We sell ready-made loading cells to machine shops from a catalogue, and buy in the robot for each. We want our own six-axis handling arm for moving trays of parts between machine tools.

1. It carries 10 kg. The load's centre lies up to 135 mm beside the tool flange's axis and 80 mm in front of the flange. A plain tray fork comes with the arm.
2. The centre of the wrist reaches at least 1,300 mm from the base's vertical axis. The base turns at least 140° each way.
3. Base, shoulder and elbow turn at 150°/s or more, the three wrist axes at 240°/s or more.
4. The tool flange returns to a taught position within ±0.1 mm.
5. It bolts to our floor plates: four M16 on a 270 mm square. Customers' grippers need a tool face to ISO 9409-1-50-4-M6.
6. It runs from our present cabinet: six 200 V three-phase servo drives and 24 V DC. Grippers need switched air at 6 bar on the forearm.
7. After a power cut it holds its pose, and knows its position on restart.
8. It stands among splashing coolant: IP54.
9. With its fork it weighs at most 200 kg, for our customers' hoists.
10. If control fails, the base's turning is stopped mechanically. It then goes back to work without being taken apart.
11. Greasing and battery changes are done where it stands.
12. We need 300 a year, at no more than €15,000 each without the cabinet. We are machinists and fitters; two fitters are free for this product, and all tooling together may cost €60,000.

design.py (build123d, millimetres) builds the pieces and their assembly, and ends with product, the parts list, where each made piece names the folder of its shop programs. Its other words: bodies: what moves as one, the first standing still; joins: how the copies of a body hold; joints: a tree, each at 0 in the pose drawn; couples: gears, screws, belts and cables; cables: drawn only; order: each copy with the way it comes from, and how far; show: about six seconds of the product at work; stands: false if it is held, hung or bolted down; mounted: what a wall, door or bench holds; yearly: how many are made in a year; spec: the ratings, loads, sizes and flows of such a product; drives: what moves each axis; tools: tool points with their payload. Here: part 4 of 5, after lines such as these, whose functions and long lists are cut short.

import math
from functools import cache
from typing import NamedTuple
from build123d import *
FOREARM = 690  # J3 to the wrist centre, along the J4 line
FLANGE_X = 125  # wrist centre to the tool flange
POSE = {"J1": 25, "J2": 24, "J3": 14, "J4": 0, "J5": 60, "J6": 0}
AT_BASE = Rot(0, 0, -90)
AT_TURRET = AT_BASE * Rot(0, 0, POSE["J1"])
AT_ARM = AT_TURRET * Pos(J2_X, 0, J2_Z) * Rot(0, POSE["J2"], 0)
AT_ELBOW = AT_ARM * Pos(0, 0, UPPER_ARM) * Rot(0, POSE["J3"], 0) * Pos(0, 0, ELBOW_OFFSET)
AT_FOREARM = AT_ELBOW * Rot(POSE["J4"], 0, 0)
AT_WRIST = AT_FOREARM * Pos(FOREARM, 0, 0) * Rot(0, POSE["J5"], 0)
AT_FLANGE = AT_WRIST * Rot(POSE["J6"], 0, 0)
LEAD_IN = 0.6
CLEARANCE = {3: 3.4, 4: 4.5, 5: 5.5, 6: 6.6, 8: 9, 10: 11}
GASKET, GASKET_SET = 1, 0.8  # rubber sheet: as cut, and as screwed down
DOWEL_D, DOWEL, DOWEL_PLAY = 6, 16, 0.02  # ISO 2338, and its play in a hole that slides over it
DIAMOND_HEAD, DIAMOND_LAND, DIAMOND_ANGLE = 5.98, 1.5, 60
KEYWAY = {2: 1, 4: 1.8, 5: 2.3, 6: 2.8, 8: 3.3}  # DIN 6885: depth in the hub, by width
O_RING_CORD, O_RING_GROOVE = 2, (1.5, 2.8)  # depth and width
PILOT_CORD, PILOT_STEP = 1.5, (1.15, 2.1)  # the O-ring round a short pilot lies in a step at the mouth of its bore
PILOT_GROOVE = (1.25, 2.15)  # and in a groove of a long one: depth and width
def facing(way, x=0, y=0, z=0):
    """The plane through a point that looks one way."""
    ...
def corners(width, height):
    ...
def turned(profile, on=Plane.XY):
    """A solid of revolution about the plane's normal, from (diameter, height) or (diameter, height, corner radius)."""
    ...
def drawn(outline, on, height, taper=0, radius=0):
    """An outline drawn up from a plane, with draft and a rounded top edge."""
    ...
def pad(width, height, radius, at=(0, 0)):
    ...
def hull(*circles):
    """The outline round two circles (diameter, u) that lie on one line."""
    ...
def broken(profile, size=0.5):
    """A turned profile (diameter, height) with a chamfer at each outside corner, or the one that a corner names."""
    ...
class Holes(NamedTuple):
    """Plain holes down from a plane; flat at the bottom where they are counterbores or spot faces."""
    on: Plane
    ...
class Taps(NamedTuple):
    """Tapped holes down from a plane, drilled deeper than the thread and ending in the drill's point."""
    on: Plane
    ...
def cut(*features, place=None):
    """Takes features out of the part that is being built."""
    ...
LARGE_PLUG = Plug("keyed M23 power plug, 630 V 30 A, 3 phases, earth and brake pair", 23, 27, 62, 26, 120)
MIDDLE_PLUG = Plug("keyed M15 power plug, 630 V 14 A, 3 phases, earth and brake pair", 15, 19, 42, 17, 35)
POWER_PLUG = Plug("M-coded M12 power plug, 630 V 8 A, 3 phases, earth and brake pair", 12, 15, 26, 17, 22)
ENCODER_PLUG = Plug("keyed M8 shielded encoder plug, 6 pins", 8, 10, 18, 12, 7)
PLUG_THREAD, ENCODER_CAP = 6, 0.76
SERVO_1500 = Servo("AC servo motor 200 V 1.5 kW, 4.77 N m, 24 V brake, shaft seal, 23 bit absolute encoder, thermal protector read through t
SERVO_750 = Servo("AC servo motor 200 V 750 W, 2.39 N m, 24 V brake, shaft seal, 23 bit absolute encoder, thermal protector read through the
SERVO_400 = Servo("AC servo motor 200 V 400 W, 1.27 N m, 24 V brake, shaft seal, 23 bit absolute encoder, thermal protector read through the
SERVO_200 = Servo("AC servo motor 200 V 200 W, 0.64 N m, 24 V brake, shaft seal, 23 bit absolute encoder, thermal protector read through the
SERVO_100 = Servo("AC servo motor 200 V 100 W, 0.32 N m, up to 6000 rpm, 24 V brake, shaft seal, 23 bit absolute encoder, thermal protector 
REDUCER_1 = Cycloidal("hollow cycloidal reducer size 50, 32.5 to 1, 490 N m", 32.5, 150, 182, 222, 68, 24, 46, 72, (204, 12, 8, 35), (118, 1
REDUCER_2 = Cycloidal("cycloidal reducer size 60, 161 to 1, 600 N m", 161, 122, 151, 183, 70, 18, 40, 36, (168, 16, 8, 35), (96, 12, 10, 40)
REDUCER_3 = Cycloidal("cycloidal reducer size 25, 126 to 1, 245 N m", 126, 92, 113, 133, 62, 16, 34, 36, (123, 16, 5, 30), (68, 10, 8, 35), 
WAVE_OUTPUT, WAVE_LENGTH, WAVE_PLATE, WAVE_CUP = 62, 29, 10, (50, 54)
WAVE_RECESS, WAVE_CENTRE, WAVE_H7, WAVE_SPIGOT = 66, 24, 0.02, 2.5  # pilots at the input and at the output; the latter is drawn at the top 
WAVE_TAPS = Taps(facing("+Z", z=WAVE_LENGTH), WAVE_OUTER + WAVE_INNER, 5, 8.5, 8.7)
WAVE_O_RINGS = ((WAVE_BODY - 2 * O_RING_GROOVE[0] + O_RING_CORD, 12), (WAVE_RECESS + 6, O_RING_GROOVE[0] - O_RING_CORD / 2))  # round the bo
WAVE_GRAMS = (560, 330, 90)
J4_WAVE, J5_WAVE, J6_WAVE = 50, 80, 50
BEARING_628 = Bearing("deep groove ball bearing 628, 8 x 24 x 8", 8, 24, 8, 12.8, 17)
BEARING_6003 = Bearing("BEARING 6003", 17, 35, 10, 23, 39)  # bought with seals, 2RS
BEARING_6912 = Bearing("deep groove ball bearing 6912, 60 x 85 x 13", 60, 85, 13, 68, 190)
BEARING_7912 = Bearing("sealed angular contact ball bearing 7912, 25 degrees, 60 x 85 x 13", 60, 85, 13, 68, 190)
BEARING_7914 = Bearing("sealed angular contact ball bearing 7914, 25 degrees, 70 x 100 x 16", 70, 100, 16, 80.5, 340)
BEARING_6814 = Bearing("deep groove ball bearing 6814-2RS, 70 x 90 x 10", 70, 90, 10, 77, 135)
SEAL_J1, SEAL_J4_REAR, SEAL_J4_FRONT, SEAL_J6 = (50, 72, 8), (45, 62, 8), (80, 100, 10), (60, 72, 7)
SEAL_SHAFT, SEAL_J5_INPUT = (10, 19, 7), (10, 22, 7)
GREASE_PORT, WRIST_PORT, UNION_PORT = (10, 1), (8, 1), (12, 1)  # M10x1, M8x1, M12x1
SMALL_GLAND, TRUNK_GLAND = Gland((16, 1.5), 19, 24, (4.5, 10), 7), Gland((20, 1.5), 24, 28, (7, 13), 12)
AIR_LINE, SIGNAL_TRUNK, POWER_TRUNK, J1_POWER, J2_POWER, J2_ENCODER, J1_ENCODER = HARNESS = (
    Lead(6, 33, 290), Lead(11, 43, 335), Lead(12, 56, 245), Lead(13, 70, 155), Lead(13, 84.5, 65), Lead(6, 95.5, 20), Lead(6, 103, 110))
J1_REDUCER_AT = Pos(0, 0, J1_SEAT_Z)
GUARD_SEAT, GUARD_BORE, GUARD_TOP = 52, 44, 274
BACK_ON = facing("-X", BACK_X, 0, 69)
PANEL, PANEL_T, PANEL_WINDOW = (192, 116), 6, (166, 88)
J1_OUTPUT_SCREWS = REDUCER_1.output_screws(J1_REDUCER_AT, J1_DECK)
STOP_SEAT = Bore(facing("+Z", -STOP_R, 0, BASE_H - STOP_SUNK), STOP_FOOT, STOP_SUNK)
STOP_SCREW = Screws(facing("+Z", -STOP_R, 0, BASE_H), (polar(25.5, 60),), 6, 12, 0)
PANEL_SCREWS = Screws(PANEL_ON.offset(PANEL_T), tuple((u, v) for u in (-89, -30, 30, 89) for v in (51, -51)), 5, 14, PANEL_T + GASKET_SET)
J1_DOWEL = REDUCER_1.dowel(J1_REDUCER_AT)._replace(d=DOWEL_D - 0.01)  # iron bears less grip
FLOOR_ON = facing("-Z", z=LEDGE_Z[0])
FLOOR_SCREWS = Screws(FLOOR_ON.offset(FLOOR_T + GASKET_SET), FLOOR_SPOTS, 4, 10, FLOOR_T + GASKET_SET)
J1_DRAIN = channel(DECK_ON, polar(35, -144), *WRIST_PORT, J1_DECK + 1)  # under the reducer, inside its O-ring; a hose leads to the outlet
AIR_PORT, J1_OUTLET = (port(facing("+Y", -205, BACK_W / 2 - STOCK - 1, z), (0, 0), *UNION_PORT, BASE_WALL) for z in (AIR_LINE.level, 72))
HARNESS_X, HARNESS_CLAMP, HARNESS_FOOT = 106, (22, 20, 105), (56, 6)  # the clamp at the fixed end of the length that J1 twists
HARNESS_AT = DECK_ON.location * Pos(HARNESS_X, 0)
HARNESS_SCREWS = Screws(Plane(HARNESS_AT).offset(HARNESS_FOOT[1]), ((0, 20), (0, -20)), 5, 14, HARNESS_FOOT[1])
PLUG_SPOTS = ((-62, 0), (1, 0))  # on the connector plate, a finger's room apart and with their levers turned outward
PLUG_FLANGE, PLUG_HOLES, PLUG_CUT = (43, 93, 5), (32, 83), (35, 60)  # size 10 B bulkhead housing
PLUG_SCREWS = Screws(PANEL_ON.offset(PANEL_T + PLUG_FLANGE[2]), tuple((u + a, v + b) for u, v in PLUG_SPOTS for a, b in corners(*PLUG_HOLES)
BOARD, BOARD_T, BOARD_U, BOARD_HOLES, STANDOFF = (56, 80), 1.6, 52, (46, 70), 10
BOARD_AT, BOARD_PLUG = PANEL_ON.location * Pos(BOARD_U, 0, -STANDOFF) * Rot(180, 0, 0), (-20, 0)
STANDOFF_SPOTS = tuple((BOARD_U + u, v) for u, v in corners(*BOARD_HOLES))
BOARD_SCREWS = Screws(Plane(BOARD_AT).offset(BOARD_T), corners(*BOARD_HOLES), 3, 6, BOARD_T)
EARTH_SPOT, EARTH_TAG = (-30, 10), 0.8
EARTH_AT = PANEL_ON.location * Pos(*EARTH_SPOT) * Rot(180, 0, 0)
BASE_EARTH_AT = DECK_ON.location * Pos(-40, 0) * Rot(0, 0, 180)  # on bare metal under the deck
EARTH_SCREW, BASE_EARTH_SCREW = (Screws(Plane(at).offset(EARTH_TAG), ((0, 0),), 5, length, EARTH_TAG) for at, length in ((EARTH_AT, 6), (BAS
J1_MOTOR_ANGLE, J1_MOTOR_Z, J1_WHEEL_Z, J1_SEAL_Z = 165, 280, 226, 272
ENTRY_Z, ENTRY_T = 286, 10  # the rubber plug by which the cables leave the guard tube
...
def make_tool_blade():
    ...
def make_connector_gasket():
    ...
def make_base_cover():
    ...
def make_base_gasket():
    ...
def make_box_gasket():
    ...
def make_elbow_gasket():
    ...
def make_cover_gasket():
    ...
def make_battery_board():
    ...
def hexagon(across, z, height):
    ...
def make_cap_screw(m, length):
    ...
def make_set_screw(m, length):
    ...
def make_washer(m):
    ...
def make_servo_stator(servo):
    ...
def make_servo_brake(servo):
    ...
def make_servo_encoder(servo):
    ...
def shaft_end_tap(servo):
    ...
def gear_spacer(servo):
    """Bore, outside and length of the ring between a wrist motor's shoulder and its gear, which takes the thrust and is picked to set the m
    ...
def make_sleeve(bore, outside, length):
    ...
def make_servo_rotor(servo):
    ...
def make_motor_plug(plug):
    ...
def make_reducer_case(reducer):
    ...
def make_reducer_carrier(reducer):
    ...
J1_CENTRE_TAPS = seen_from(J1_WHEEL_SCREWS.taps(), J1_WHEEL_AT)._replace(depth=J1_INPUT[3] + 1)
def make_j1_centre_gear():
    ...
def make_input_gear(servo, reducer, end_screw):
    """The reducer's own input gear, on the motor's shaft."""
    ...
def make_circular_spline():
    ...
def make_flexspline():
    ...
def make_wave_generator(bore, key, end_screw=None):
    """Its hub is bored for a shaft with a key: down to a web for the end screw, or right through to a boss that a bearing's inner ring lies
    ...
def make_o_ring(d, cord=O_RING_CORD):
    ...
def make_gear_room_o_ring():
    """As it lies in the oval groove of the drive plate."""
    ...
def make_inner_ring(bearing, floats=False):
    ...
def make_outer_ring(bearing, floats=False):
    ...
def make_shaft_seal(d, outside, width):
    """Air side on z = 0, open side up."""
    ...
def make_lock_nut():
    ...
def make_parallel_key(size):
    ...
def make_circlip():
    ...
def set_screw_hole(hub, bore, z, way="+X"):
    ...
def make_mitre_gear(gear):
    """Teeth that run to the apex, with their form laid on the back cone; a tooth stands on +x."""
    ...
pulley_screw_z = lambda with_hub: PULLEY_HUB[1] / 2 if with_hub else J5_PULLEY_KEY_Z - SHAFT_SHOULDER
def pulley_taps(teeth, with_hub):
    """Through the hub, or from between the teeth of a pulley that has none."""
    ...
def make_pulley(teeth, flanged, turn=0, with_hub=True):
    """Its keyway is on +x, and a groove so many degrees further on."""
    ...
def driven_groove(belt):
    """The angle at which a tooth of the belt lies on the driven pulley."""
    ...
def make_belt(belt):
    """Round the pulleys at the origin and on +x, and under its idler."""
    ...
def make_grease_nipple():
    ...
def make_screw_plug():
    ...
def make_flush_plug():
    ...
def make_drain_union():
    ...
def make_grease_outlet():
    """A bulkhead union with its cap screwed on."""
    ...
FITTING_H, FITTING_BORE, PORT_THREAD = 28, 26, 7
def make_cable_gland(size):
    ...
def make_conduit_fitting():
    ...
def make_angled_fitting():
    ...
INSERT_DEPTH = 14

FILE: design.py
def make_base_connector(columns, rows, pin):
    """Bulkhead housing with its pin insert, and its locking lever lying open toward +x."""
    width, length, flange = PLUG_FLANGE
    with BuildPart() as connector:
        add([drawn(pad(width, length, 4), Plane.XY, flange), drawn(pad(width - 3, 70, 5), Plane.XY, 28)])
        add(drawn(pad(width - 9, 64, 3), Plane.XY.offset(12), 16), mode=Mode.SUBTRACT)
        add(drawn(pad(PLUG_CUT[0] - 2, PLUG_CUT[1] - 4, 2), Plane.XY, -INSERT_DEPTH))
        with BuildSketch(Plane.XY.offset(12)):
            with GridLocations(28 / columns, 56 / rows, columns, rows):
                Circle(pin / 2)
        extrude(amount=11)
        with BuildSketch(Plane.XY.offset(15)):
            with Locations((19, 0)):
                RectangleRounded(46, 74, 1.5)
            with Locations((13, 0)):
                Rectangle(46, 69, mode=Mode.SUBTRACT)
        extrude(amount=9)
        cut(Holes(facing("+Z", z=flange), corners(*PLUG_HOLES), CLEARANCE[4], flange))
    return connector.part


def make_air_inlet():
    with BuildPart() as union:
        add(turned([(0, -18), (10.5, -18), (10.5, -9), (UNION_PORT[0], -8), (UNION_PORT[0], 12), (10, 12), (10, 15), (0, 15)]))
        add(hexagon(14, 0, 4))
        Cylinder(3.1, 60, mode=Mode.SUBTRACT)
    return union.part


def make_earth_terminal():
    with BuildPart() as tag:
        add(drawn(hull((9.5, 0), (4, 12)), Plane.XY, EARTH_TAG))
        Cylinder(2.65, 4, mode=Mode.SUBTRACT)
        add(turned([(0, 9), (4.5, 9), (4.5, 20), (0, 20)], facing("+X", z=2.25 + EARTH_TAG / 2)))
    return tag.part


def make_standoff():
    with BuildPart() as standoff:
        add([hexagon(5.5, 0, STANDOFF), turned([(0, -6), (2.4, -6), (3, -5.7), (3, 0), (0, 0)])])
        cut(Holes(facing("+Z", z=STANDOFF), ((0, 0),), 3, 6))
    return standoff.part


def make_junction():
    width, length, height = JUNCTION
    with BuildPart() as block:
        add([drawn(pad(width, length, 2), Plane.XY, height, 0, 1), drawn(pad(8, length + 16, 3.9), Plane.XY, JUNCTION_SCREWS.grip)])
        cut(JUNCTION_SCREWS.holes(), place=JUNCTION_AT)
    return block.part


def make_junction_clamp():
    """The junction's strain relief, at the fixed end of the length that J4 twists."""
    top = Plane.XY.offset(JUNCTION[2] + 16)
    with BuildPart() as clamp:
        add(drawn(pad(20, 17, 3, (-0.5, -1)), top, -16))
        cut(*(Holes(top, ((row[0] - JUNCTION_AT.position.Y, -row[1]),), d, 16) for d, row, spot in WRIST_LINES if row))
    return clamp.part


def make_forearm_clamp():
    low, high = FOREARM_CLAMP_X
    with BuildPart() as clamp:
        add(turned([(0, low), (TUBE_BORE + 0.6, low), (TUBE_BORE + 0.6, high - 2), (TUBE_BORE - 1, high), (0, high)]))
        cut(*(Holes(facing("+Z", z=high), (spot,), d, high - low) for d, row, spot in WRIST_LINES))
    return clamp.part


def make_harness_clamp():
    width, length, height = HARNESS_CLAMP
    with BuildPart() as clamp:
        add([drawn(pad(width, length, 2), Plane.XY, height), drawn(pad(width, HARNESS_FOOT[0], 6), Plane.XY, HARNESS_FOOT[1])])
        cut(HARNESS_SCREWS.holes(), *(Holes(facing("+Y", HARNESS_X, length / 2, line.level), ((0, 0),), line.d, length) for line in HARNESS), place=HARNESS_AT)
    return clamp.part


GUARD_LINER = (GUARD_BORE - 2 * LINER_WALL, GUARD_BORE - 0.1, GUARD_TOP - GUARD_Z + 5)  # bore, outside, length
J4_LINER = (TUBE_BORE - 2 * LINER_WALL, TUBE_BORE - 0.1, FOREARM_CLAMP_X[0] - J4_TUBE_END)
VALVE_PORTS = (facing("+X", VALVE[0] / 2, 0, 9), facing("+Y", 8, VALVE[1] / 2, 9))  # inlet; outlet for a tool
AIR_FITTING_H = 19


def make_valve():
    with BuildPart() as valve:
        add(drawn(pad(*VALVE[:2], 1.5), Plane.XY, VALVE[2], 0, 0.8))
        with Locations((-12, 0, VALVE[2])):  # the step between coil and body
            Box(2, VALVE[1], 4, mode=Mode.SUBTRACT)
        cut(*(Taps(on, ((0, 0),), 5, 5, 6) for on in VALVE_PORTS))
        cut(VALVE_SCREWS.holes(), place=VALVE_AT)
    return valve.part


def make_air_fitting():
    with BuildPart() as fitting:
        add([turned([(0, -4), (5, -4), (5, 0), (11, 0), (11, 15), (8, 15), (8, 16.5), (11.5, 16.5), (11.5, AIR_FITTING_H), (0, AIR_FITTING_H)]), hexagon(12, 0, 4)])
        add(turned([(0, -4), (2.5, -4), (2.5, 4), (6.2, 4), (6.2, AIR_FITTING_H), (0, AIR_FITTING_H)]), mode=Mode.SUBTRACT)
    return fitting.part


def make_grommet(bore):
    """Its lip springs out behind the wall."""
    neck = FOREARM_TOP_HOLES.d + 0.3
    with BuildPart() as grommet:
        add(turned([(bore, -9.5), (neck - 1.5, -9.5), (neck + 1.5, -7.5), (neck, -7.5), (neck, 0), (16, 0), (16, 2, 0.8), (bore, 2)]))
    return grommet.part


def make_cable_entry():
    body, rim = SEAL_J1[1] + 0.4, SEAL_J1[1] + 8
    ribs = [p for z in (-8, -4) for p in ((body, z - 1), (body + 0.4, z + 0.5), (body, z + 1))]
    with BuildPart() as entry:
        add(turned([(0, -ENTRY_T), (body - 1.5, -ENTRY_T), *ribs, (body, 0), (rim, 0), (rim, 2, 1), (0, 2)]))
        cut(*(Holes(facing("+Z", z=2), (line.spot,), line.d, ENTRY_T + 2) for line in HARNESS))
    return entry.part


@cache
def make_dowel():
    with BuildPart() as pin:
        add(turned(broken([(0, 0), (DOWEL_D, 0), (DOWEL_D, DOWEL), (0, DOWEL)], 0.6)))
    return pin.part


@cache
def make_diamond_pin():
    """A round shank, and over it a head with four flats that leave a land toward +y and one toward -y."""
    slope = math.tan(math.radians(DIAMOND_ANGLE / 2))
    tip = math.sqrt(DIAMOND_HEAD ** 2 - DIAMOND_LAND ** 2) / 2 + DIAMOND_LAND / 2 / slope
    with BuildPart() as pin:
        add(turned(broken([(0, 0), (DOWEL_D, 0), (DOWEL_D, DOWEL / 2, 0), (DIAMOND_HEAD, DOWEL / 2), (DIAMOND_HEAD, DOWEL), (0, DOWEL)], LEAD_IN)))
        with BuildSketch(Plane.XY.offset(DOWEL / 2)):
            Circle(DOWEL_D)
            Polygon((tip * slope, 0), (0, tip), (-tip * slope, 0), (0, -tip), align=None, mode=Mode.SUBTRACT)
        extrude(amount=DOWEL / 2, mode=Mode.SUBTRACT)
    return pin.part


# ================================================================ Assembly
on_port = lambda taps: taps.on.location * Pos(*taps.spots[0])
MITRE_5_AT, MITRE_6_AT = J5_ROTOR_AT * Pos(0, 0, -GEARBOX_X[0]) * Rot(180, 0, 0), J6_ROTOR_AT * Pos(0, 0, GEARBOX_X[1]) * Rot(180, 0, 0)
PULLEY_AT, CIRCLIP_AT = Pos(0, 0, SHAFT_SHOULDER), Pos(0, 0, CIRCLIP_Z)

MOTORS = {"J1": (SERVO_1500, AT_TURRET * J1_MOTOR_AT, "turret"), "J2": (SERVO_1500, AT_TURRET * J2_MOTOR_AT, "turret"), "J3": (SERVO_750, AT_ELBOW * J3_MOTOR_AT, "elbow"),
          "J4": (SERVO_400, AT_ELBOW * J4_MOTOR_AT, "elbow"), "J5": (SERVO_200, AT_FOREARM * J5_MOTOR_AT, "forearm"), "J6": (SERVO_100, AT_FOREARM * J6_MOTOR_AT, "forearm")}
MOTOR_AT = {joint: place for joint, (servo, place, body) in MOTORS.items()}
SHAFTS_AT = {"J5 cross": AT_FOREARM * J5_CROSS_AT, "J6 cross": AT_FOREARM * J6_CROSS_AT, "J6 bend": AT_WRIST * J6_BEND_AT, "J6 input": AT_WRIST * J6_INPUT_AT,
             "J5 input": AT_FOREARM * J5_INPUT_AT}
LONG_SHAFTS, BELTED_SHAFTS = list(SHAFTS_AT)[:4], list(SHAFTS_AT)[:3]  # those with two bearings, and those of them that end in a belt's room
# A bearing is open where it runs in a room's grease, and sealed where it lies on the dry side of its shaft's lip seal
SMALL_BEARINGS = {"Shaft bearing": [*((shaft, SHAFT_BEARINGS[0]) for shaft in LONG_SHAFTS), ("J6 input", SHAFT_BEARINGS[1]), ("J5 input", SHAFT_BEARINGS[1])],
                  "Pulley bearing": [(shaft, SHAFT_BEARINGS[1]) for shaft in BELTED_SHAFTS]}
CARTRIDGE_SHAFTS = ("J5 cross", "J6 cross", "J6 input")
PULLEYS = {"J5 cross": "Pulley-1", "J5 input": "J5 pulley-1", "J6 cross": "Pulley-2", "J6 bend": "J6 pulley-1"}
POWER_PLUGS = {"J1": "Large motor plug-1", "J2": "Large motor plug-2", "J3": "Large motor plug-3", "J4": "J4 motor plug-1", "J5": "Motor plug-1", "J6": "Motor plug-2"}
LARGE_MITRES = (AT_FOREARM * MITRE_5_AT, SHAFTS_AT["J5 cross"])
SMALL_MITRES = (AT_FOREARM * MITRE_6_AT, SHAFTS_AT["J6 cross"], SHAFTS_AT["J6 bend"], SHAFTS_AT["J6 input"])
INLETS = [(AT_TURRET, J1_INLET), (AT_TURRET, J2_INLET), (AT_ELBOW, J3_INLET), (AT_ELBOW, J4_INLET)]
DRAINS = [(AT_ARM, J2_DRAIN), (AT_ARM, J3_DRAIN), (AT_ELBOW, J4_DRAIN)]
FLUSH_PORTS = [(frame, taps) for frame, ports in ((AT_FOREARM * APEX, GEARBOX_PORTS), (SHAFTS_AT["J5 input"], J5_CAP_PORTS), (AT_WRIST, WRIST_PORTS)) for taps in ports]
WAVES_AT = (AT_ELBOW * J4_REDUCER_AT, AT_FOREARM * J5_REDUCER_AT, AT_WRIST * J6_REDUCER_AT)
OUTPUT_FACE = facing("-Z", z=WAVE_LENGTH).location
CLAMP_AT = [facing("-Y", 0, CLAMP_Y, z).location * half for z in CLAMP_Z for half in (Location(), Pos(0, 0, 2 * CLAMP[2]) * Rot(0, 180, 0))]


def set_screw_at(bore, z, length, key, turn=0):
    """A set screw along x of a hub, with its tip on a key that stands so high, or on the shaft."""
    return Rot(0, 0, turn) * facing("+X", bore / 2 + key + length, 0, z).location


def dowels(frame, *sets):
    return [frame * s.on.location * Pos(*spot, -s.depth) * make_dowel() for s in sets for spot in s.spots]


def diamond_pins(frame, *sets):
    """Each is turned so that its lands stand square to the line from the middle of its set."""
    return [frame * s.on.location * Pos(u, v, -s.depth) * Rot(0, 0, math.degrees(math.atan2(v, u))) * make_diamond_pin() for s in sets for u, v in s.spots]


def power_plugs(plug):
    body = make_motor_plug(plug)
    return [place * s.socket(plug).location * body for s, place, link in MOTORS.values() if s.power is plug]


def screws(frame, *sets):
    return [frame * s.on.location * Pos(*spot) * make_cap_screw(s.m, s.length) for s in sets for spot in s.spots]


def washers(frame, s):
    return [frame * s.on.location * Pos(*spot) * make_washer(s.m) for spot in s.spots]


def o_rings(frame, reducer):
    return [frame * Pos(0, 0, z) * make_o_ring(d) for d, z in reducer.o_rings]


def pilot_ring(mouth, pilot):
    """The O-ring round a pilot that points along z of that place."""
    return mouth * Pos(0, 0, PILOT_STEP[0] - PILOT_CORD / 2) * make_o_ring(pilot + PILOT_CORD, PILOT_CORD)


if __name__ == "__main__":
    servo = {s: [make(s) for make in (make_servo_stator, make_servo_brake, make_servo_encoder, make_servo_rotor)] for s in (SERVO_1500, SERVO_750, SERVO_400, SERVO_200, SERVO_100)}
    encoder_plug, nipple, screw_plug, flush_plug = make_motor_plug(ENCODER_PLUG), make_grease_nipple(), make_screw_plug(), make_flush_plug()
    spline, flexspline, earth_terminal = make_circular_spline(), make_flexspline(), make_earth_terminal()
    cartridge, bevel_shaft, circlip, pulley = make_bearing_cartridge(), make_bevel_shaft(), make_circlip(), make_pulley(PULLEY_TEETH, True)
    eccentric, idler_inner, idler_outer, short_set_screw = make_idler_eccentric(), make_inner_ring(BEARING_6003), make_outer_ring(BEARING_6003), make_set_screw(4, MITRE_SMALL.screw)
    small_inner, small_outer, small_mitre, large_mitre = make_inner_ring(SMALL), make_outer_ring(SMALL), make_mitre_gear(MITRE_SMALL), make_mitre_gear(MITRE_LARGE)
    cover, gasket, clamp, set_screw, shaft_seal = make_forearm_cover(), make_cover_gasket(), make_conduit_clamp(), make_set_screw(4, 5), make_shaft_seal(*SEAL_SHAFT)
    gland, trunk_gland, standoff, air_fitting = make_cable_gland(SMALL_GLAND), make_cable_gland(TRUNK_GLAND), make_standoff(), make_air_fitting()
    assembly = Compound(children=[
        AT_BASE * make_base(),  # Base-1
        AT_BASE * Pos(0, 0, GUARD_Z) * make_guard_tube(),  # Guard tube-1
        AT_BASE * Pos(0, 0, GUARD_TOP - GUARD_LINER[2]) * make_sleeve(*GUARD_LINER),  # Guard liner-1
        AT_BASE * HARNESS_AT * make_harness_clamp(),  # Harness clamp-1
        *screws(AT_BASE, HARNESS_SCREWS),  # Harness clamp screw
        AT_BASE * on_port(J1_DRAIN) * make_drain_union(),  # Drain union-1
        AT_BASE * on_port(J1_OUTLET) * make_grease_outlet(),  # Grease outlet-1
        AT_BASE * FLOOR_ON.location * make_base_gasket(),  # Base gasket-1
        AT_BASE * FLOOR_ON.offset(GASKET_SET).location * make_base_cover(),  # Base cover-1
        *screws(AT_BASE, FLOOR_SCREWS),  # Base cover screw
        AT_BASE * STOP_SEAT.on.location * make_stop_pin(),  # Stop pin-1
        *washers(AT_BASE, STOP_SCREW),  # Stop washer
        *screws(AT_BASE, STOP_SCREW.on_washers()),  # Stop screw
        AT_BASE * BACK_ON.location * make_connector_gasket(),  # Connector gasket-1
        AT_BASE * PANEL_AT * make_connector_plate(),  # Connector plate-1
        *screws(AT_BASE, PANEL_SCREWS),  # Connector plate screw
        AT_BASE * PANEL_AT * Pos(*PLUG_SPOTS[0], PANEL_T) * Rot(0, 0, 180) * make_base_connector(4, 6, 2.5),  # Power connector-1
        AT_BASE * PANEL_AT * Pos(*PLUG_SPOTS[1], PANEL_T) * make_base_connector(6, 7, 1.6),  # Signal connector-1
        *screws(AT_BASE, PLUG_SCREWS),  # Connector screw
        AT_BASE * on_port(AIR_PORT) * make_air_inlet(),  # Air inlet-1
        AT_BASE * EARTH_AT * Rot(0, 0, 90) * earth_terminal,  # Earth terminal-1
        *screws(AT_BASE, EARTH_SCREW),  # Earth screw
        AT_BASE * BASE_EARTH_AT * earth_terminal,  # Earth terminal-2
        *screws(AT_BASE, BASE_EARTH_SCREW),  # Base earth screw
        *[AT_BASE * PANEL_AT * Pos(*spot) * Rot(180, 0, 0) * standoff for spot in STANDOFF_SPOTS],  # Standoff
        AT_BASE * BOARD_AT * make_battery_board(),  # Battery board-1
        *screws(AT_BASE, BOARD_SCREWS),  # Board screw

        AT_BASE * J1_REDUCER_AT * make_reducer_carrier(REDUCER_1),  # J1 reducer carrier-1
        AT_TURRET * J1_REDUCER_AT * make_reducer_case(REDUCER_1),  # J1 reducer case-1
        AT_TURRET * J1_WHEEL_AT * make_j1_centre_gear(),  # J1 reducer centre gear-1
        o_rings(AT_TURRET * J1_REDUCER_AT, REDUCER_1)[0],  # J1 case O-ring-1
        o_rings(AT_BASE * J1_REDUCER_AT, REDUCER_1)[1],  # J1 output O-ring-1
        *screws(AT_BASE, J1_OUTPUT_SCREWS),  # J1 output screw
        *screws(AT_TURRET, J1_CASE_SCREWS),  # J1 case screw
        AT_TURRET * J1_WHEEL_AT * make_j1_wheel(),  # J1 wheel-1
        *screws(AT_TURRET, J1_WHEEL_SCREWS),  # J1 wheel screw
        AT_TURRET * Pos(0, 0, J1_BEARING_Z) * make_inner_ring(BEARING_6912, floats=True),  # J1 gear bearing inner ring-1
        AT_TURRET * Pos(0, 0, J1_BEARING_Z) * make_outer_ring(BEARING_6912, floats=True),  # J1 gear bearing outer ring-1
        *diamond_pins(AT_BASE, J1_DOWEL),  # J1 dowel
        AT_TURRET * make_turret(),  # Turret-1
        AT_TURRET * facing("-Z", z=J1_SEAL_Z).location * make_shaft_seal(*SEAL_J1),  # J1 seal-1
        AT_TURRET * Pos(0, 0, ENTRY_Z) * make_cable_entry(),  # Cable entry-1
        pilot_ring(MOTOR_AT["J1"], SERVO_1500.pilot),  # J1 motor O-ring-1
        MOTOR_AT["J1"] * servo[SERVO_1500][0],  # J1 motor stator-1
        MOTOR_AT["J1"] * servo[SERVO_1500][1],  # J1 brake-1
        MOTOR_AT["J1"] * servo[SERVO_1500][2],  # J1 encoder-1
        MOTOR_AT["J1"] * servo[SERVO_1500][3],  # J1 motor rotor-1
        *screws(AT_TURRET, J1_MOTOR_SCREWS),  # J1 motor screw
        AT_TURRET * J1_PINION_AT * make_j1_pinion(),  # J1 pinion-1
        AT_TURRET * J1_PINION_AT * set_screw_at(SERVO_1500.shaft, J1_PINION_TAP.on.origin.Z, 6, KEYWAY[SERVO_1500.key] - 0.3) * make_set_screw(5, 6),  # J1 pinion set screw-1
        AT_TURRET * BOX_AT * make_box_gasket(),  # Box gasket-1
        AT_TURRET * BOX_AT * make_cable_box(),  # Cable box-1
        *screws(AT_TURRET, BOX_SCREWS),  # Cable box screw
        AT_TURRET * HATCH_ON.location * make_stop_hatch(),  # Stop hatch-1
        *screws(AT_TURRET, HATCH_SCREWS),  # Hatch screw

        AT_TURRET * J2_REDUCER_AT * make_reducer_case(REDUCER_2),  # J2 reducer case-1
        AT_ARM * J2_OUTPUT_AT * make_reducer_carrier(REDUCER_2),  # J2 reducer carrier-1
        MOTOR_AT["J2"] * make_input_gear(SERVO_1500, REDUCER_2, J2_END_SCREW),  # J2 reducer input gear-1
        o_rings(AT_TURRET * J2_REDUCER_AT, REDUCER_2)[0],  # J2 case O-ring-1
        o_rings(AT_ARM * J2_OUTPUT_AT, REDUCER_2)[1],  # J2 output O-ring-1
        *screws(AT_TURRET, J2_CASE_SCREWS),  # J2 case screw
        pilot_ring(MOTOR_AT["J2"], SERVO_1500.pilot),  # J2 motor O-ring-1
        MOTOR_AT["J2"] * servo[SERVO_1500][0],  # J2 motor stator-1
        MOTOR_AT["J2"] * servo[SERVO_1500][1],  # J2 brake-1
        MOTOR_AT["J2"] * servo[SERVO_1500][2],  # J2 encoder-1
        MOTOR_AT["J2"] * servo[SERVO_1500][3],  # J2 motor rotor-1
        *screws(AT_TURRET, J2_MOTOR_SCREWS),  # J2 motor screw
        *screws(AT_TURRET, J2_END_SCREW),  # J2 end screw
        AT_ARM * make_upper_arm(),  # Upper arm-1
        *diamond_pins(AT_ARM, *ARM_DOWELS),  # Arm dowel
        *washers(AT_ARM, J2_OUTPUT_SCREWS),  # J2 output washer
        *screws(AT_ARM, J2_OUTPUT_SCREWS.on_washers()),  # J2 output screw
        AT_ARM * ARM_COVER_ON.location * make_arm_cover(),  # Arm cover-1
        *screws(AT_ARM, ARM_COVER_SCREWS),  # Arm cover screw
        AT_ARM * HUB_COVERS[0][1].location * make_hub_cover(HUB_COVERS[0][0], HUB_COVER_SCREWS[0]),  # J2 hub cover-1
        AT_ARM * HUB_COVERS[1][1].location * make_hub_cover(HUB_COVERS[1][0], HUB_COVER_SCREWS[1]),  # J3 hub cover-1
        *screws(AT_ARM, *HUB_COVER_SCREWS),  # Hub cover screw
        *[AT_ARM * place * clamp for place in CLAMP_AT],  # Conduit clamp
        *screws(AT_ARM, *CLAMP_SCREWS),  # Clamp screw

        AT_ARM * J3_OUTPUT_AT * make_reducer_carrier(REDUCER_3),  # J3 reducer carrier-1
        AT_ELBOW * J3_REDUCER_AT * make_reducer_case(REDUCER_3),  # J3 reducer case-1
        MOTOR_AT["J3"] * make_input_gear(SERVO_750, REDUCER_3, J3_END_SCREW),  # J3 reducer input gear-1
        o_rings(AT_ELBOW * J3_REDUCER_AT, REDUCER_3)[0],  # J3 case O-ring-1
        o_rings(AT_ARM * J3_OUTPUT_AT, REDUCER_3)[1],  # J3 output O-ring-1
        *washers(AT_ARM, J3_OUTPUT_SCREWS),  # J3 output washer
        *screws(AT_ARM, J3_OUTPUT_SCREWS.on_washers()),  # J3 output screw
        *screws(AT_ELBOW, J3_CASE_SCREWS),  # J3 case screw
        AT_ELBOW * make_elbow_housing(),  # Elbow housing-1
        pilot_ring(MOTOR_AT["J3"], SERVO_750.pilot),  # J3 motor O-ring-1
        MOTOR_AT["J3"] * servo[SERVO_750][0],  # J3 motor stator-1
        MOTOR_AT["J3"] * servo[SERVO_750][1],  # J3 brake-1
        MOTOR_AT["J3"] * servo[SERVO_750][2],  # J3 encoder-1
        MOTOR_AT["J3"] * servo[SERVO_750][3],  # J3 motor rotor-1
        *screws(AT_ELBOW, J3_MOTOR_SCREWS),  # J3 motor screw
        *screws(AT_ELBOW, J3_END_SCREW),  # J3 end screw
        AT_ELBOW * facing("+X", SPLIT_X - GASKET).location * make_elbow_gasket(),  # Elbow gasket-1
        AT_ELBOW * make_elbow_cover(),  # Elbow cover-1
        *screws(AT_ELBOW, ELBOW_COVER_SCREWS),  # Elbow cover screw
        AT_ELBOW * Pos(PLATE_X, 0, PLATE_Z) * make_equipment_plate(),  # Equipment plate-1
        *screws(AT_ELBOW, PLATE_SCREWS),  # Equipment plate screw

        AT_ELBOW * DRIVE_PLATE_AT * make_drive_plate(),  # J4 drive plate-1
        *screws(AT_ELBOW, DRIVE_PLATE_SCREWS),  # Drive plate screw
        *dowels(AT_ELBOW, DRIVE_PLATE_DOWEL),  # Drive plate dowel
        AT_ELBOW * facing("-Y", J4_JACK.on.origin.X, -J4_CENTRES - DRIVE_PLATE[3][2] - 6).location * make_set_screw(6, 6),  # J4 jack screw-1
        AT_ELBOW * DRIVE_PLATE_AT * DRIVE_PLATE_GROOVE.on.location * Pos(0, 0, O_RING_CORD / 2) * make_gear_room_o_ring(),  # Gear room O-ring-1
        AT_ELBOW * DRIVE_PLATE_AT * make_shaft_seal(*SEAL_J4_REAR),  # J4 rear seal-1
        AT_ELBOW * JUNCTION_AT * make_junction(),  # Harness junction-1
        AT_ELBOW * JUNCTION_AT * make_junction_clamp(),  # Junction clamp-1
        *screws(AT_ELBOW, JUNCTION_SCREWS),  # Junction screw
        MOTOR_AT["J4"] * servo[SERVO_400][0],  # J4 motor stator-1
        MOTOR_AT["J4"] * servo[SERVO_400][1],  # J4 brake-1
        MOTOR_AT["J4"] * servo[SERVO_400][2],  # J4 encoder-1
        MOTOR_AT["J4"] * servo[SERVO_400][3],  # J4 motor rotor-1
        *screws(AT_ELBOW, J4_MOTOR_SCREWS),  # J4 motor screw
        pilot_ring(MOTOR_AT["J4"], SERVO_400.pilot),  # J4 motor O-ring-1
        AT_ELBOW * J4_ADAPTER_AT * make_j4_motor_adapter(),  # J4 motor adapter-1
        AT_ELBOW * J4_REDUCER_AT * spline,  # J4 circular spline-1
        AT_ELBOW * J4_REDUCER_AT * flexspline,  # J4 flexspline-1
        AT_ELBOW * J4_REDUCER_AT * Rot(0, 0, 90) * make_wave_generator(SERVO_400.shaft, SERVO_400.key, J4_END_SCREW),  # J4 wave generator-1
        *screws(AT_ELBOW, J4_END_SCREW),  # J4 end screw
        *screws(AT_ELBOW, J4_REDUCER_SCREWS),  # J4 reducer screw
        AT_ELBOW * J4_PINION_AT * make_j4_pinion(),  # J4 pinion-1
        *screws(AT_ELBOW, J4_PINION_SCREWS),  # J4 pinion screw
        AT_FOREARM * J4_AXIS * make_j4_tube(),  # J4 tube-1
        AT_FOREARM * J4_AXIS * J4_KEY.at(J4_NUT[0], J4_KEY_Z) * make_parallel_key(J4_KEY),  # J4 key-1
        AT_FOREARM * J4_AXIS * make_j4_spacer(),  # J4 spacer-1
        AT_FOREARM * J4_AXIS * Pos(0, 0, J4_TUBE_END) * make_sleeve(*J4_LINER),  # J4 liner-1
        AT_FOREARM * J4_AXIS * make_forearm_clamp(),  # Forearm cable clamp-1
        *diamond_pins(AT_FOREARM, J4_DOWEL),  # J4 dowel
        AT_FOREARM * J4_AXIS * Pos(0, 0, J4_WHEEL_X) * make_j4_wheel(),  # J4 wheel-1
        AT_FOREARM * J4_AXIS * Pos(0, 0, J4_WHEEL_X - J4_NUT[3]) * make_lock_nut(),  # J4 lock nut-1
        AT_FOREARM * J4_AXIS * Pos(0, 0, J4_REAR_X) * make_inner_ring(BEARING_7912),  # J4 rear bearing inner ring-1
        AT_ELBOW * J4_AXIS * Pos(0, 0, J4_REAR_X) * make_outer_ring(BEARING_7912),  # J4 rear bearing outer ring-1
        AT_FOREARM * J4_AXIS * Pos(0, 0, J4_FRONT_X) * make_inner_ring(BEARING_7914),  # J4 front bearing inner ring-1
        AT_ELBOW * J4_AXIS * Pos(0, 0, J4_FRONT_X) * make_outer_ring(BEARING_7914),  # J4 front bearing outer ring-1
        AT_ELBOW * facing("-X", J4_X).location * make_shaft_seal(*SEAL_J4_FRONT),  # J4 front seal-1
        *screws(AT_FOREARM, TUBE_SCREWS),  # J4 tube screw

        AT_FOREARM * make_forearm(),  # Forearm-1
        *[AT_FOREARM * place * cover for place in COVERS_AT],  # Forearm cover
        *[AT_FOREARM * place * gasket for place in GASKETS_AT],  # Cover gasket
        *screws(AT_FOREARM, *COVER_SCREWS),  # Forearm cover screw
        AT_FOREARM * APEX * make_wrist_gearbox(),  # Wrist gearbox-1
        AT_FOREARM * HOLDER_AT * make_gearbox_holder(),  # Gearbox holder-1
        *screws(AT_FOREARM, GEARBOX_SCREWS),  # Gearbox screw
        *screws(AT_FOREARM, HOLDER_SCREWS),  # Holder screw
        MOTOR_AT["J5"] * servo[SERVO_200][0],  # J5 motor stator-1
        MOTOR_AT["J5"] * servo[SERVO_200][1],  # J5 brake-1
        MOTOR_AT["J5"] * servo[SERVO_200][2],  # J5 encoder-1
        AT_FOREARM * J5_ROTOR_AT * servo[SERVO_200][3],  # J5 motor rotor-1
        *screws(AT_FOREARM, J5_MOTOR_SCREWS),  # J5 motor screw
        pilot_ring(MOTOR_AT["J5"], SERVO_200.pilot),  # J5 motor O-ring-1
        MOTOR_AT["J6"] * servo[SERVO_100][0],  # J6 motor stator-1
        MOTOR_AT["J6"] * servo[SERVO_100][1],  # J6 brake-1
        MOTOR_AT["J6"] * servo[SERVO_100][2],  # J6 encoder-1
        AT_FOREARM * J6_ROTOR_AT * servo[SERVO_100][3],  # J6 motor rotor-1
        *screws(AT_FOREARM, J6_MOTOR_SCREWS),  # J6 motor screw
        pilot_ring(MOTOR_AT["J6"], SERVO_100.pilot),  # J6 motor O-ring-1
        *[place * large_mitre for place in LARGE_MITRES],  # Large mitre gear
        *[place * MITRE_LARGE.key.at(MITRE_LARGE.bore, MITRE_LARGE.key_z) * make_parallel_key(MITRE_LARGE.key) for place in LARGE_MITRES],  # Large mitre key
        *[place * set_screw_at(MITRE_LARGE.bore, MITRE_LARGE.screw_z, MITRE_LARGE.screw, MITRE_LARGE.key.proud) * set_screw for place in LARGE_MITRES],  # Large mitre set screw
        LARGE_MITRES[0] * Pos(0, 0, MITRE_LARGE.back) * make_sleeve(*gear_spacer(SERVO_200)),  # J5 gear spacer-1
        *[place * small_mitre for place in SMALL_MITRES],  # Small mitre gear
        *[place * MITRE_SMALL.key.at(MITRE_SMALL.bore, MITRE_SMALL.key_z) * make_parallel_key(MITRE_SMALL.key) for place in SMALL_MITRES],  # Small mitre key
        *[place * set_screw_at(MITRE_SMALL.bore, MITRE_SMALL.screw_z, MITRE_SMALL.screw, MITRE_SMALL.key.proud) * short_set_screw for place in SMALL_MITRES],  # Small mitre set screw
        SMALL_MITRES[0] * Pos(0, 0, MITRE_SMALL.back) * make_sleeve(*gear_spacer(SERVO_100)),  # J6 gear spacer-1
        SHAFTS_AT["J5 cross"] * make_j5_cross_shaft(),  # J5 cross shaft-1
        SHAFTS_AT["J5 input"] * make_j5_input_shaft(),  # J5 input shaft-1
        *[SHAFTS_AT[shaft] * bevel_shaft for shaft in ("J6 cross", "J6 bend", "J6 input")],  # Bevel shaft
        *[SHAFTS_AT[shaft] * cartridge for shaft in CARTRIDGE_SHAFTS],  # Bearing cartridge
        *[SHAFTS_AT[shaft] * Pos(0, 0, CARTRIDGE_GROOVE_Z + PILOT_GROOVE[1] / 2) * make_o_ring(CARTRIDGE_ROOT + PILOT_CORD, PILOT_CORD) for shaft in CARTRIDGE_SHAFTS],  # Cartridge O-ring
        *[SHAFTS_AT[shaft] * facing("-Z", z=SHAFT_SEAL_Z).location * shaft_seal for shaft in LONG_SHAFTS],  # Shaft seal

        SHAFTS_AT["J5 input"] * facing("-Z", z=J5_SEAL_Y).location * make_shaft_seal(*SEAL_J5_INPUT),  # J5 input seal-1
        *screws(AT_FOREARM, J5_CROSS_SCREWS, J6_CROSS_SCREWS),  # Cartridge screw
        *screws(AT_WRIST, J6_INPUT_SCREWS),  # J6 cartridge screw
        *[SHAFTS_AT[shaft] * Pos(0, 0, z) * small_inner for shaft, z in SMALL_BEARINGS["Shaft bearing"]],  # Shaft bearing inner ring
        *[SHAFTS_AT[shaft] * Pos(0, 0, z) * small_outer for shaft, z in SMALL_BEARINGS["Shaft bearing"]],  # Shaft bearing outer ring
        *[SHAFTS_AT[shaft] * Pos(0, 0, z) * small_inner for shaft, z in SMALL_BEARINGS["Pulley bearing"]],  # Pulley bearing inner ring
        *[SHAFTS_AT[shaft] * Pos(0, 0, z) * small_outer for shaft, z in SMALL_BEARINGS["Pulley bearing"]],  # Pulley bearing outer ring
        *[place * CIRCLIP_AT * circlip for place in SHAFTS_AT.values()],  # Circlip
        *[SHAFTS_AT[shaft] * TIP_KEY.at(SHAFT_TIP, TIP_KEY_Z) * make_parallel_key(TIP_KEY) for shaft in LONG_SHAFTS],  # Shaft key
        SHAFTS_AT["J5 input"] * SMALL_KEY.at(SHAFT_TIP, J5_PULLEY_KEY_Z) * make_parallel_key(SMALL_KEY),  # J5 pulley key-1
        *[SHAFTS_AT[shaft] * PULLEY_AT * pulley for shaft in ("J5 cross", "J6 cross")],  # Pulley
        SHAFTS_AT["J5 input"] * PULLEY_AT * make_pulley(J5_BELT.driven, False, driven_groove(J5_BELT) - 90, with_hub=False),  # J5 pulley-1
        SHAFTS_AT["J6 bend"] * PULLEY_AT * make_pulley(J6_BELT.driven, False, driven_groove(J6_BELT) - 90 + POSE["J5"]),  # J6 pulley-1
        *[SHAFTS_AT[shaft] * PULLEY_AT * set_screw_at(d, pulley_screw_z(shaft != "J5 input"), 5, key, turn) * set_screw for shaft in PULLEYS for d, key, turn in ((SHAFT_TIP, TIP_KEY.proud, 0), (TIP, 0, 90))],  # Pulley set screw
        SHAFTS_AT["J5 cross"] * Pos(0, 0, BELT_Y) * make_belt(J5_BELT),  # Belt-1
        SHAFTS_AT["J6 cross"] * Pos(0, 0, BELT_Y) * make_belt(J6_BELT),  # J6 belt-1
        *[AT_FOREARM * place * eccentric for place in IDLERS_AT],  # Idler eccentric
        *[AT_FOREARM * place * Pos(0, 0, IDLER_Z[0]) * idler_inner for place in IDLERS_AT],  # Idler inner ring
        *[AT_FOREARM * place * Pos(0, 0, IDLER_Z[0]) * idler_outer for place in IDLERS_AT],  # Idler outer ring
        *screws(AT_FOREARM, *IDLER_SCREWS),  # Idler screw
        AT_FOREARM * VALVE_AT * make_valve(),  # Tool valve-1
        *screws(AT_FOREARM, VALVE_SCREWS),  # Valve screw
        *[AT_FOREARM * VALVE_AT * on.location * air_fitting for on in VALVE_PORTS],  # Air fitting
        AT_FOREARM * VALVE_AT * Pos(*FOREARM_TOP_HOLES.spots[0]) * make_grommet(3),  # Lead grommet-1
        AT_FOREARM * VALVE_AT * Pos(*FOREARM_TOP_HOLES.spots[1]) * make_grommet(6),  # Tube grommet-1

        AT_FOREARM * J5_REDUCER_AT * spline,  # J5 circular spline-1
        AT_WRIST * J5_OUTPUT_AT * flexspline,  # J5 flexspline-1
        AT_FOREARM * J5_REDUCER_AT * Rot(0, 0, -90) * make_wave_generator(SHAFT_TIP, SMALL_KEY.width),  # J5 wave generator-1
        SHAFTS_AT["J5 input"] * SMALL_KEY.at(SHAFT_TIP, J5_WAVE_KEY_Z) * make_parallel_key(SMALL_KEY),  # J5 wave key-1
        AT_FOREARM * J5_REDUCER_AT * Pos(0, 0, J5_PILOT_Z) * make_inner_ring(BEARING_628),  # J5 pilot bearing inner ring-1
        AT_WRIST * J5_OUTPUT_AT * Pos(0, 0, J5_PILOT_Z) * make_outer_ring(BEARING_628),  # J5 pilot bearing outer ring-1
        pilot_ring(AT_WRIST * J5_OUTPUT_AT * OUTPUT_FACE, WAVE_CENTRE),  # J5 output O-ring-1
        *washers(AT_FOREARM, J5_END_SCREW),  # J5 end washer
        *screws(AT_FOREARM, J5_END_SCREW.on_washers()),  # J5 end screw
        AT_FOREARM * J5_INPUT_AT * make_j5_cap(),  # J5 cap-1
        *screws(AT_FOREARM, J5_REDUCER_SCREWS),  # J5 reducer screw
        AT_WRIST * make_wrist_body(),  # Wrist body-1
        *diamond_pins(AT_WRIST, J5_DOWELS),  # J5 dowel
        *washers(AT_WRIST, J5_OUTPUT_SCREWS),  # J5 output washer
        *screws(AT_WRIST, J5_OUTPUT_SCREWS.on_washers()),  # J5 output screw
        AT_WRIST * TRUNNION_AT * make_trunnion(),  # Trunnion-1
        pilot_ring(AT_WRIST * facing("+Y", y=-WRIST_SIDE).location, TRUNNION_PILOT),  # Trunnion O-ring-1
        *screws(AT_WRIST, TRUNNION_SCREWS),  # Trunnion screw
        AT_WRIST * TRUNNION_AT * Pos(0, 0, J5_BEARING_Y) * make_inner_ring(BEARING_6814, floats=True),  # J5 bearing inner ring-1
        AT_FOREARM * Pos(FOREARM, 0, 0) * TRUNNION_AT * Pos(0, 0, J5_BEARING_Y) * make_outer_ring(BEARING_6814, floats=True),  # J5 bearing outer ring-1

        AT_WRIST * J6_REDUCER_AT * spline,  # J6 circular spline-1
        AT_FLANGE * J6_OUTPUT_AT * flexspline,  # J6 flexspline-1
        AT_WRIST * J6_REDUCER_AT * Rot(0, 0, 180) * make_wave_generator(SHAFT_TIP, TIP_KEY.width, J6_END_SCREW),  # J6 wave generator-1
        pilot_ring(AT_FLANGE * J6_OUTPUT_AT * OUTPUT_FACE, WAVE_CENTRE),  # J6 output O-ring-1
        *screws(AT_WRIST, J6_END_SCREW),  # J6 end screw
        AT_WRIST * J6_AXIS * make_nose_ring(),  # Nose ring-1
        *screws(AT_WRIST, NOSE_SCREWS),  # Nose screw
        AT_WRIST * facing("-X", NOSE_X).location * make_shaft_seal(*SEAL_J6),  # J6 seal-1
        AT_FLANGE * TOOL_AT * make_tool_flange(),  # Tool flange-1
        *screws(AT_FLANGE, FLANGE_SCREWS),  # Flange screw
        AT_FLANGE * TOOL_AT * Pos(ISO_CIRCLE / 2, 0, FLANGE_X + ADAPTER_T - DOWEL) * make_dowel(),  # Flange dowel-1
        AT_FLANGE * TOOL_AT * make_tool_adapter(),  # Tool adapter-1
        *screws(AT_FLANGE, ADAPTER_SCREWS),  # Adapter screw
        AT_FLANGE * TOOL_AT * make_tool_block(),  # Tool block-1
        *dowels(AT_FLANGE * TOOL_AT, *(pair.only(0) for pair in TOOL_DOWELS)),  # Tool dowel
        *diamond_pins(AT_FLANGE * TOOL_AT, *(pair.only(1) for pair in TOOL_DOWELS)),  # Tool diamond pin
        AT_FLANGE * TOOL_AT * Pos(0, 0, BLADE_X) * make_tool_blade(),  # Tool blade-1
        *screws(AT_FLANGE, BLADE_SCREWS),  # Blade screw

        *[place * Pos(0, 0, WAVE_O_RINGS[0][1]) * make_o_ring(WAVE_O_RINGS[0][0]) for place in WAVES_AT],  # Wave body O-ring
        *[place * Pos(0, 0, WAVE_O_RINGS[1][1]) * make_o_ring(WAVE_O_RINGS[1][0]) for place in WAVES_AT],  # Wave face O-ring
        *power_plugs(LARGE_PLUG),  # Large motor plug
        *power_plugs(MIDDLE_PLUG),  # J4 motor plug
        *power_plugs(POWER_PLUG),  # Motor plug
        *[place * s.socket(ENCODER_PLUG).location * encoder_plug for s, place, body in MOTORS.values()],  # Encoder plug
        *[frame * on_port(taps) * nipple for frame, taps in INLETS],  # Grease nipple
        *[frame * on_port(taps) * screw_plug for frame, taps in DRAINS],  # Drain plug
        AT_TURRET * on_port(J1_VENT) * screw_plug,  # Vent plug-1
        *[frame * on_port(taps) * Pos(0, 0, -0.5) * flush_plug for frame, taps in FLUSH_PORTS],  # Wrist grease plug
        *[frame * on_port(taps) * gland for frame, ports in ((AT_TURRET * BOX_AT, BOX_GLANDS[2:]), (AT_ELBOW, ELBOW_GLANDS)) for taps in ports],  # Cable gland
        *[AT_TURRET * BOX_AT * on_port(taps) * trunk_gland for taps in BOX_GLANDS[:2]],  # Trunk gland
        AT_TURRET * BOX_AT * BOX_CONDUIT_ON.location * make_angled_fitting(),  # Angled conduit fitting-1
        AT_ELBOW * CONDUIT_ON.location * make_conduit_fitting(),  # Conduit fitting-1
    ])


# ================================================================ Product
WHITE, BLACK, BRIGHT = "#f2f3f2 paint", "black paint", "aluminium"
IRON, A356, AL, SHAFT_STEEL, GEAR_STEEL = "cast iron", "aluminium A356", "aluminium 6061-T6", "alloy steel 42CrMo4", "case-hardening steel 16MnCr5"
MADE = {
    "Base": (IRON, WHITE), "Turret": (IRON, WHITE), "Cable box": (A356, BLACK), "Upper arm": (A356, WHITE), "Elbow housing": (A356, WHITE), "Elbow cover": (A356, WHITE),
    "Forearm": (A356, WHITE), "Forearm cover": (A356, WHITE), "Wrist body": (A356, WHITE), "Guard tube": ("steel C45", "blackened steel"), "Stop pin": ("structural steel S355", "zinc steel"),
    "J1 wheel": (GEAR_STEEL, "steel"), "J1 pinion": (GEAR_STEEL, "steel"), "J4 wheel": (GEAR_STEEL, "steel"), "J4 pinion": (GEAR_STEEL, "steel"), "J4 tube": (SHAFT_STEEL, "steel"),
    "J4 motor adapter": (AL, BRIGHT), "J4 drive plate": (AL, BRIGHT), "Wrist gearbox": (AL, BRIGHT), "Bearing cartridge": (AL, BRIGHT), "Trunnion": (AL, BRIGHT), "J5 cap": (AL, BRIGHT),
    "Bevel shaft": (SHAFT_STEEL, "steel"), "J5 cross shaft": (SHAFT_STEEL, "steel"), "J5 input shaft": (SHAFT_STEEL, "steel"), "Nose ring": ("stainless steel 303", "stainless steel"),
    "Tool flange": (SHAFT_STEEL, "nickel"), "Tool adapter": (AL, BRIGHT), "Tool block": (AL, BRIGHT), "Tool blade": (AL, BRIGHT), "Conduit clamp": (AL, BRIGHT),
    "Connector plate": ("mild steel S235", "zinc steel"), "Gearbox holder": ("mild steel S235", "zinc steel"), "Arm cover": ("aluminium 5052-H32", WHITE),
    "Equipment plate": ("aluminium 5052-H32", WHITE), "Cover gasket": ("rubber NBR", "black rubber"), "Battery board": ("FR4", "green"),
    "Connector gasket": ("rubber NBR", "black rubber"), "Box gasket": ("rubber NBR", "black rubber"), "Elbow gasket": ("rubber NBR", "black rubber"),
    "Base cover": ("mild steel S235", "zinc steel"), "Base gasket": ("rubber NBR", "black rubber"), "J4 spacer": ("steel C45", "steel"), "Idler eccentric": ("steel C45", "blackened steel"),
    "Stop hatch": ("aluminium 5052-H32", WHITE), "J2 hub cover": ("aluminium 5052-H32", WHITE), "J3 hub cover": ("aluminium 5052-H32", WHITE)}
# Cap screws are class 12.9, torqued on degreased faces. They and the set screws are set in threadlocker, which also seals the through-tapped holes;
# the screws of covers, board and earth leads go in dry. The locker isn't listed as a join
SCREW_SETS = {
    "Stop screw": [STOP_SCREW.on_washers()], "Connector plate screw": [PANEL_SCREWS], "Connector screw": [PLUG_SCREWS], "Earth screw": [EARTH_SCREW], "Base earth screw": [BASE_EARTH_SCREW],
    "Board screw": [BOARD_SCREWS], "J1 output screw": [J1_OUTPUT_SCREWS], "J1 case screw": [J1_CASE_SCREWS], "J1 wheel screw": [J1_WHEEL_SCREWS], "J1 motor screw": [J1_MOTOR_SCREWS],
    "Cable box screw": [BOX_SCREWS], "J2 case screw": [J2_CASE_SCREWS], "J2 motor screw": [J2_MOTOR_SCREWS], "J2 end screw": [J2_END_SCREW], "J2 output screw": [J2_OUTPUT_SCREWS.on_washers()],
    "Arm cover screw": [ARM_COVER_SCREWS], "Clamp screw": CLAMP_SCREWS, "J3 output screw": [J3_OUTPUT_SCREWS.on_washers()], "J3 case screw": [J3_CASE_SCREWS],
    "J3 motor screw": [J3_MOTOR_SCREWS], "J3 end screw": [J3_END_SCREW],
    "Elbow cover screw": [ELBOW_COVER_SCREWS], "Equipment plate screw": [PLATE_SCREWS], "Drive plate screw": [DRIVE_PLATE_SCREWS], "Junction screw": [JUNCTION_SCREWS],
    "J4 motor screw": [J4_MOTOR_SCREWS], "J4 end screw": [J4_END_SCREW], "J4 reducer screw": [J4_REDUCER_SCREWS], "J4 pinion screw": [J4_PINION_SCREWS], "J4 tube screw": [TUBE_SCREWS],
    "Forearm cover screw": COVER_SCREWS, "Gearbox screw": [GEARBOX_SCREWS], "Holder screw": [HOLDER_SCREWS], "J5 motor screw": [J5_MOTOR_SCREWS], "J6 motor screw": [J6_MOTOR_SCREWS],
    "Cartridge screw": [J5_CROSS_SCREWS, J6_CROSS_SCREWS], "J6 cartridge screw": [J6_INPUT_SCREWS], "Valve screw": [VALVE_SCREWS], "J5 end screw": [J5_END_SCREW.on_washers()],
    "J5 reducer screw": [J5_REDUCER_SCREWS], "J5 output screw": [J5_OUTPUT_SCREWS.on_washers()], "Trunnion screw": [TRUNNION_SCREWS], "J6 end screw": [J6_END_SCREW], "Nose screw": [NOSE_SCREWS],
    "Flange screw": [FLANGE_SCREWS], "Adapter screw": [ADAPTER_SCREWS], "Blade screw": [BLADE_SCREWS],
    "Base cover screw": [FLOOR_SCREWS], "Harness clamp screw": [HARNESS_SCREWS], "Idler screw": IDLER_SCREWS, "Hatch screw": [HATCH_SCREWS], "Hub cover screw": HUB_COVER_SCREWS}
COUNTS = {name: sum(len(s.spots) for s in sets) for name, sets in SCREW_SETS.items()} | {"Standoff": 4, "Conduit clamp": 6, "Forearm cover": 2, "Cover gasket": 2, "Air fitting": 2, "Trunk gland": 2}
COUNTS |= {f"{joint} output washer": COUNTS[f"{joint} output screw"] for joint in ("J2", "J3", "J5")} | {"Idler eccentric": 2, "Idler inner ring": 2}
DOWEL_SETS = {"J1 dowel": ("Base", 1), "Arm dowel": ("Upper arm", 2), "Drive plate dowel": ("Elbow housing", 1), "J4 dowel": ("Forearm", 1), "J5 dowel": ("Wrist body", 2),
              "Flange dowel": ("Tool adapter", 1), "Tool dowel": ("Tool block", 2), "Tool diamond pin": ("Tool block", 2)}  # what grips them, and how many
DIAMOND_SETS = ("J1 dowel", "Arm dowel", "J4 dowel", "J5 dowel", "Tool diamond pin")
COUNTS |= {name: count for name, (piece, count) in DOWEL_SETS.items()}


def each(*names):
    """All copies of these pieces; a name with a number is that one copy."""
    return [copy for name in names for copy in ([name] if name.rpartition("-")[2].isdigit() else [f"{name}-{k + 1}" for k in range(COUNTS.get(name, 1))])]


def some(name, *numbers):
    return [f"{name}-{k}" for k in numbers]


point = lambda frame, *p: [round(v, 3) for v in (frame * Pos(*p or (0, 0, 0))).position]
heading = lambda frame, *d: [round(v, 6) for v in ((frame * Pos(*d)).position - frame.position).normalized()]
thread = lambda male, d, pitch, low, high, on=Plane.XY: {"male": male, "d": d, "pitch": pitch, "from": point(on.location, 0, 0, low), "to": point(on.location, 0, 0, high)}


def bought(name, material, finish, grams, *threads):
    return {"bought": name, "material": material, "finish": finish, "grams": round(grams, 1)} | ({"threads": list(threads)} if threads else {})


def motor_pieces(joint, s):
    socket = lambda plug: thread(True, plug.m, 1, 0, PLUG_THREAD, s.socket(plug))
    return {f"{joint} motor stator": bought(s.name, "steel", BLACK, 0.55 * s.grams, socket(s.power)),
            f"{joint} motor rotor": bought(s.name, "steel", "steel", 0.24 * s.grams, *(shaft_end_tap(s).threads() if s.key else ())),
            f"{joint} brake": bought(s.name, "steel", BLACK, 0.17 * s.grams), f"{joint} encoder": bought(s.name, "PBT-GF30", "black plastic", 0.04 * s.grams, socket(ENCODER_PLUG))}


o_ring = lambda d, cord=O_RING_CORD: {"bought": f"ORING {d - cord:g}x{cord}"}


def cycloidal_pieces(joint, r, gear, gear_grams, *gear_threads):
    return {f"{joint} reducer case": bought(r.name, "steel", "blackened steel", 0.44 * (r.grams - gear_grams)), f"{joint} reducer {gear}": bought(r.name, "steel", "steel", gear_grams, *gear_threads),
            f"{joint} reducer carrier": bought(r.name, "steel", "steel", 0.56 * (r.grams - gear_grams), *r.output_taps.threads()),
            f"{joint} case O-ring": o_ring(r.o_rings[0][0]), f"{joint} output O-ring": o_ring(r.o_rings[1][0])}


def wave_pieces(joint, ratio):
    name = f"strain wave reducer unit size 20, {ratio} to 1, with sealed crossed roller output bearing"
    return {f"{joint} circular spline": bought(name, "steel", "blackened steel", WAVE_GRAMS[0]), f"{joint} flexspline": bought(name, "steel", "steel", WAVE_GRAMS[1], *WAVE_TAPS.threads()),
            f"{joint} wave generator": bought(name, "steel", "steel", WAVE_GRAMS[2])}


def bearing_pieces(name, b):
    ring_of = lambda share: {"bought": b.name} if b in (SMALL, BEARING_6003) else bought(b.name, "bearing steel 100Cr6", "steel", share * b.grams)
    return {f"{name} inner ring": ring_of(0.35), f"{name} outer ring": ring_of(0.65)}


seal = lambda size, grams: bought("rotary shaft seal {} x {} x {}, type A, nbr".format(*size), "rubber", "black rubber", grams)
mitre = lambda g, grams: bought(f"hardened mitre gear, module {g.module}, {g.teeth} teeth, bore {g.bore} with keyway", "steel C45", "steel", grams,
                                *set_screw_hole(g.hub, g.bore, g.screw_z).threads((g.hub - g.bore) / 2 - KEYWAY[g.key.width]))
parallel_key = lambda k: bought(f"parallel key DIN6885 A {k.width} x {k.height} x {k.length}, steel C45", "steel C45", "bright steel", 0.0072 * k.width * k.height * k.length)
spacer_ring = lambda s, grams: bought("ground steel spacer ring {} x {} x {}, sold in steps of 0.05".format(*gear_spacer(s)), "steel", "steel", grams)
timing_pulley = lambda teeth, kind, grams, with_hub=True: bought(f"timing pulley HTD 3M, {teeth} teeth, 9 mm belt, {kind}, bore 8 with keyway", AL, BRIGHT, grams,
                                                                 *(t for taps in pulley_taps(teeth, with_hub) for t in taps.threads(taps.depth - 1 - KEYWAY[TIP_KEY.width])))
timing_belt = lambda b: bought(f"timing belt round-tooth 3 mm, 9 wide, endless, {BELT_PITCH * b.teeth} long, {b.teeth} teeth", "rubber", "black rubber", 0.06 * b.teeth) | {"flexible": True}
round_plug = lambda p: bought(p.name, "PA6-GF30", "black plastic", p.grams, thread(False, p.m, 1, 0, PLUG_THREAD + 0.6))
cable_gland = lambda g: bought("nylon cable gland M{} x {} with a short thread, for cables of {} to {} mm".format(*g.port, *g.cables), "PA6", "black plastic", g.grams, thread(True, *g.port, -PORT_THREAD, 0))
liner = lambda size, grams: bought(f"nylon tube {size[1]:.0f} x {LINER_WALL}, cut to {size[2]}", "PA12", "white plastic", grams)
SCREW_PLUG = bought("screw plug DIN908 M10x1, steel, hexagon socket 5", "mild steel S235", "zinc steel", 7, thread(True, *GREASE_PORT, -8, 0))
DIAMOND_PIN = bought(f"hardened diamond locating pin {DOWEL_D} x {DOWEL}, without a shoulder, shank m6, head {DIAMOND_HEAD} over lands of {DIAMOND_LAND}", "steel", "steel", 2.9)
JUNCTION_NAME = "flanged harness connector block with strain relief, keyed, 250 V, 16 poles of 16 A and 38 of 5 A"
pieces = {name: {"folder": name.lower().replace(" ", "_"), "material": material, "finish": finish} for name, (material, finish) in MADE.items()}
pieces["J4 tube"]["threads"] = [thread(True, *J4_NUT[:2], *J4_THREAD_X)]
pieces |= {name: {"bought": f"ISO4762 M{sets[0].m}x{sets[0].length}"} for name, sets in SCREW_SETS.items()}
for name in ("Forearm cover screw", "Elbow cover screw", "Equipment plate screw", "Clamp screw", "Arm cover screw", "Hatch screw", "Hub cover screw"):
    pieces[name]["finish"] = "zinc steel"
for joint, (s, place, body) in MOTORS.items():
    pieces |= motor_pieces(joint, s)
pieces |= cycloidal_pieces("J1", REDUCER_1, "centre gear", 1150, *J1_CENTRE_TAPS.threads(J1_INPUT[3]))
pieces |= cycloidal_pieces("J2", REDUCER_2, "input gear", 295) | cycloidal_pieces("J3", REDUCER_3, "input gear", 335)
pieces |= wave_pieces("J4", J4_WAVE) | wave_pieces("J5", J5_WAVE) | wave_pieces("J6", J6_WAVE)
pieces |= bearing_pieces("J4 rear bearing", BEARING_7912) | bearing_pieces("J4 front bearing", BEARING_7914) | bearing_pieces("J5 bearing", BEARING_6814) | bearing_pieces("Shaft bearing", SMALL)
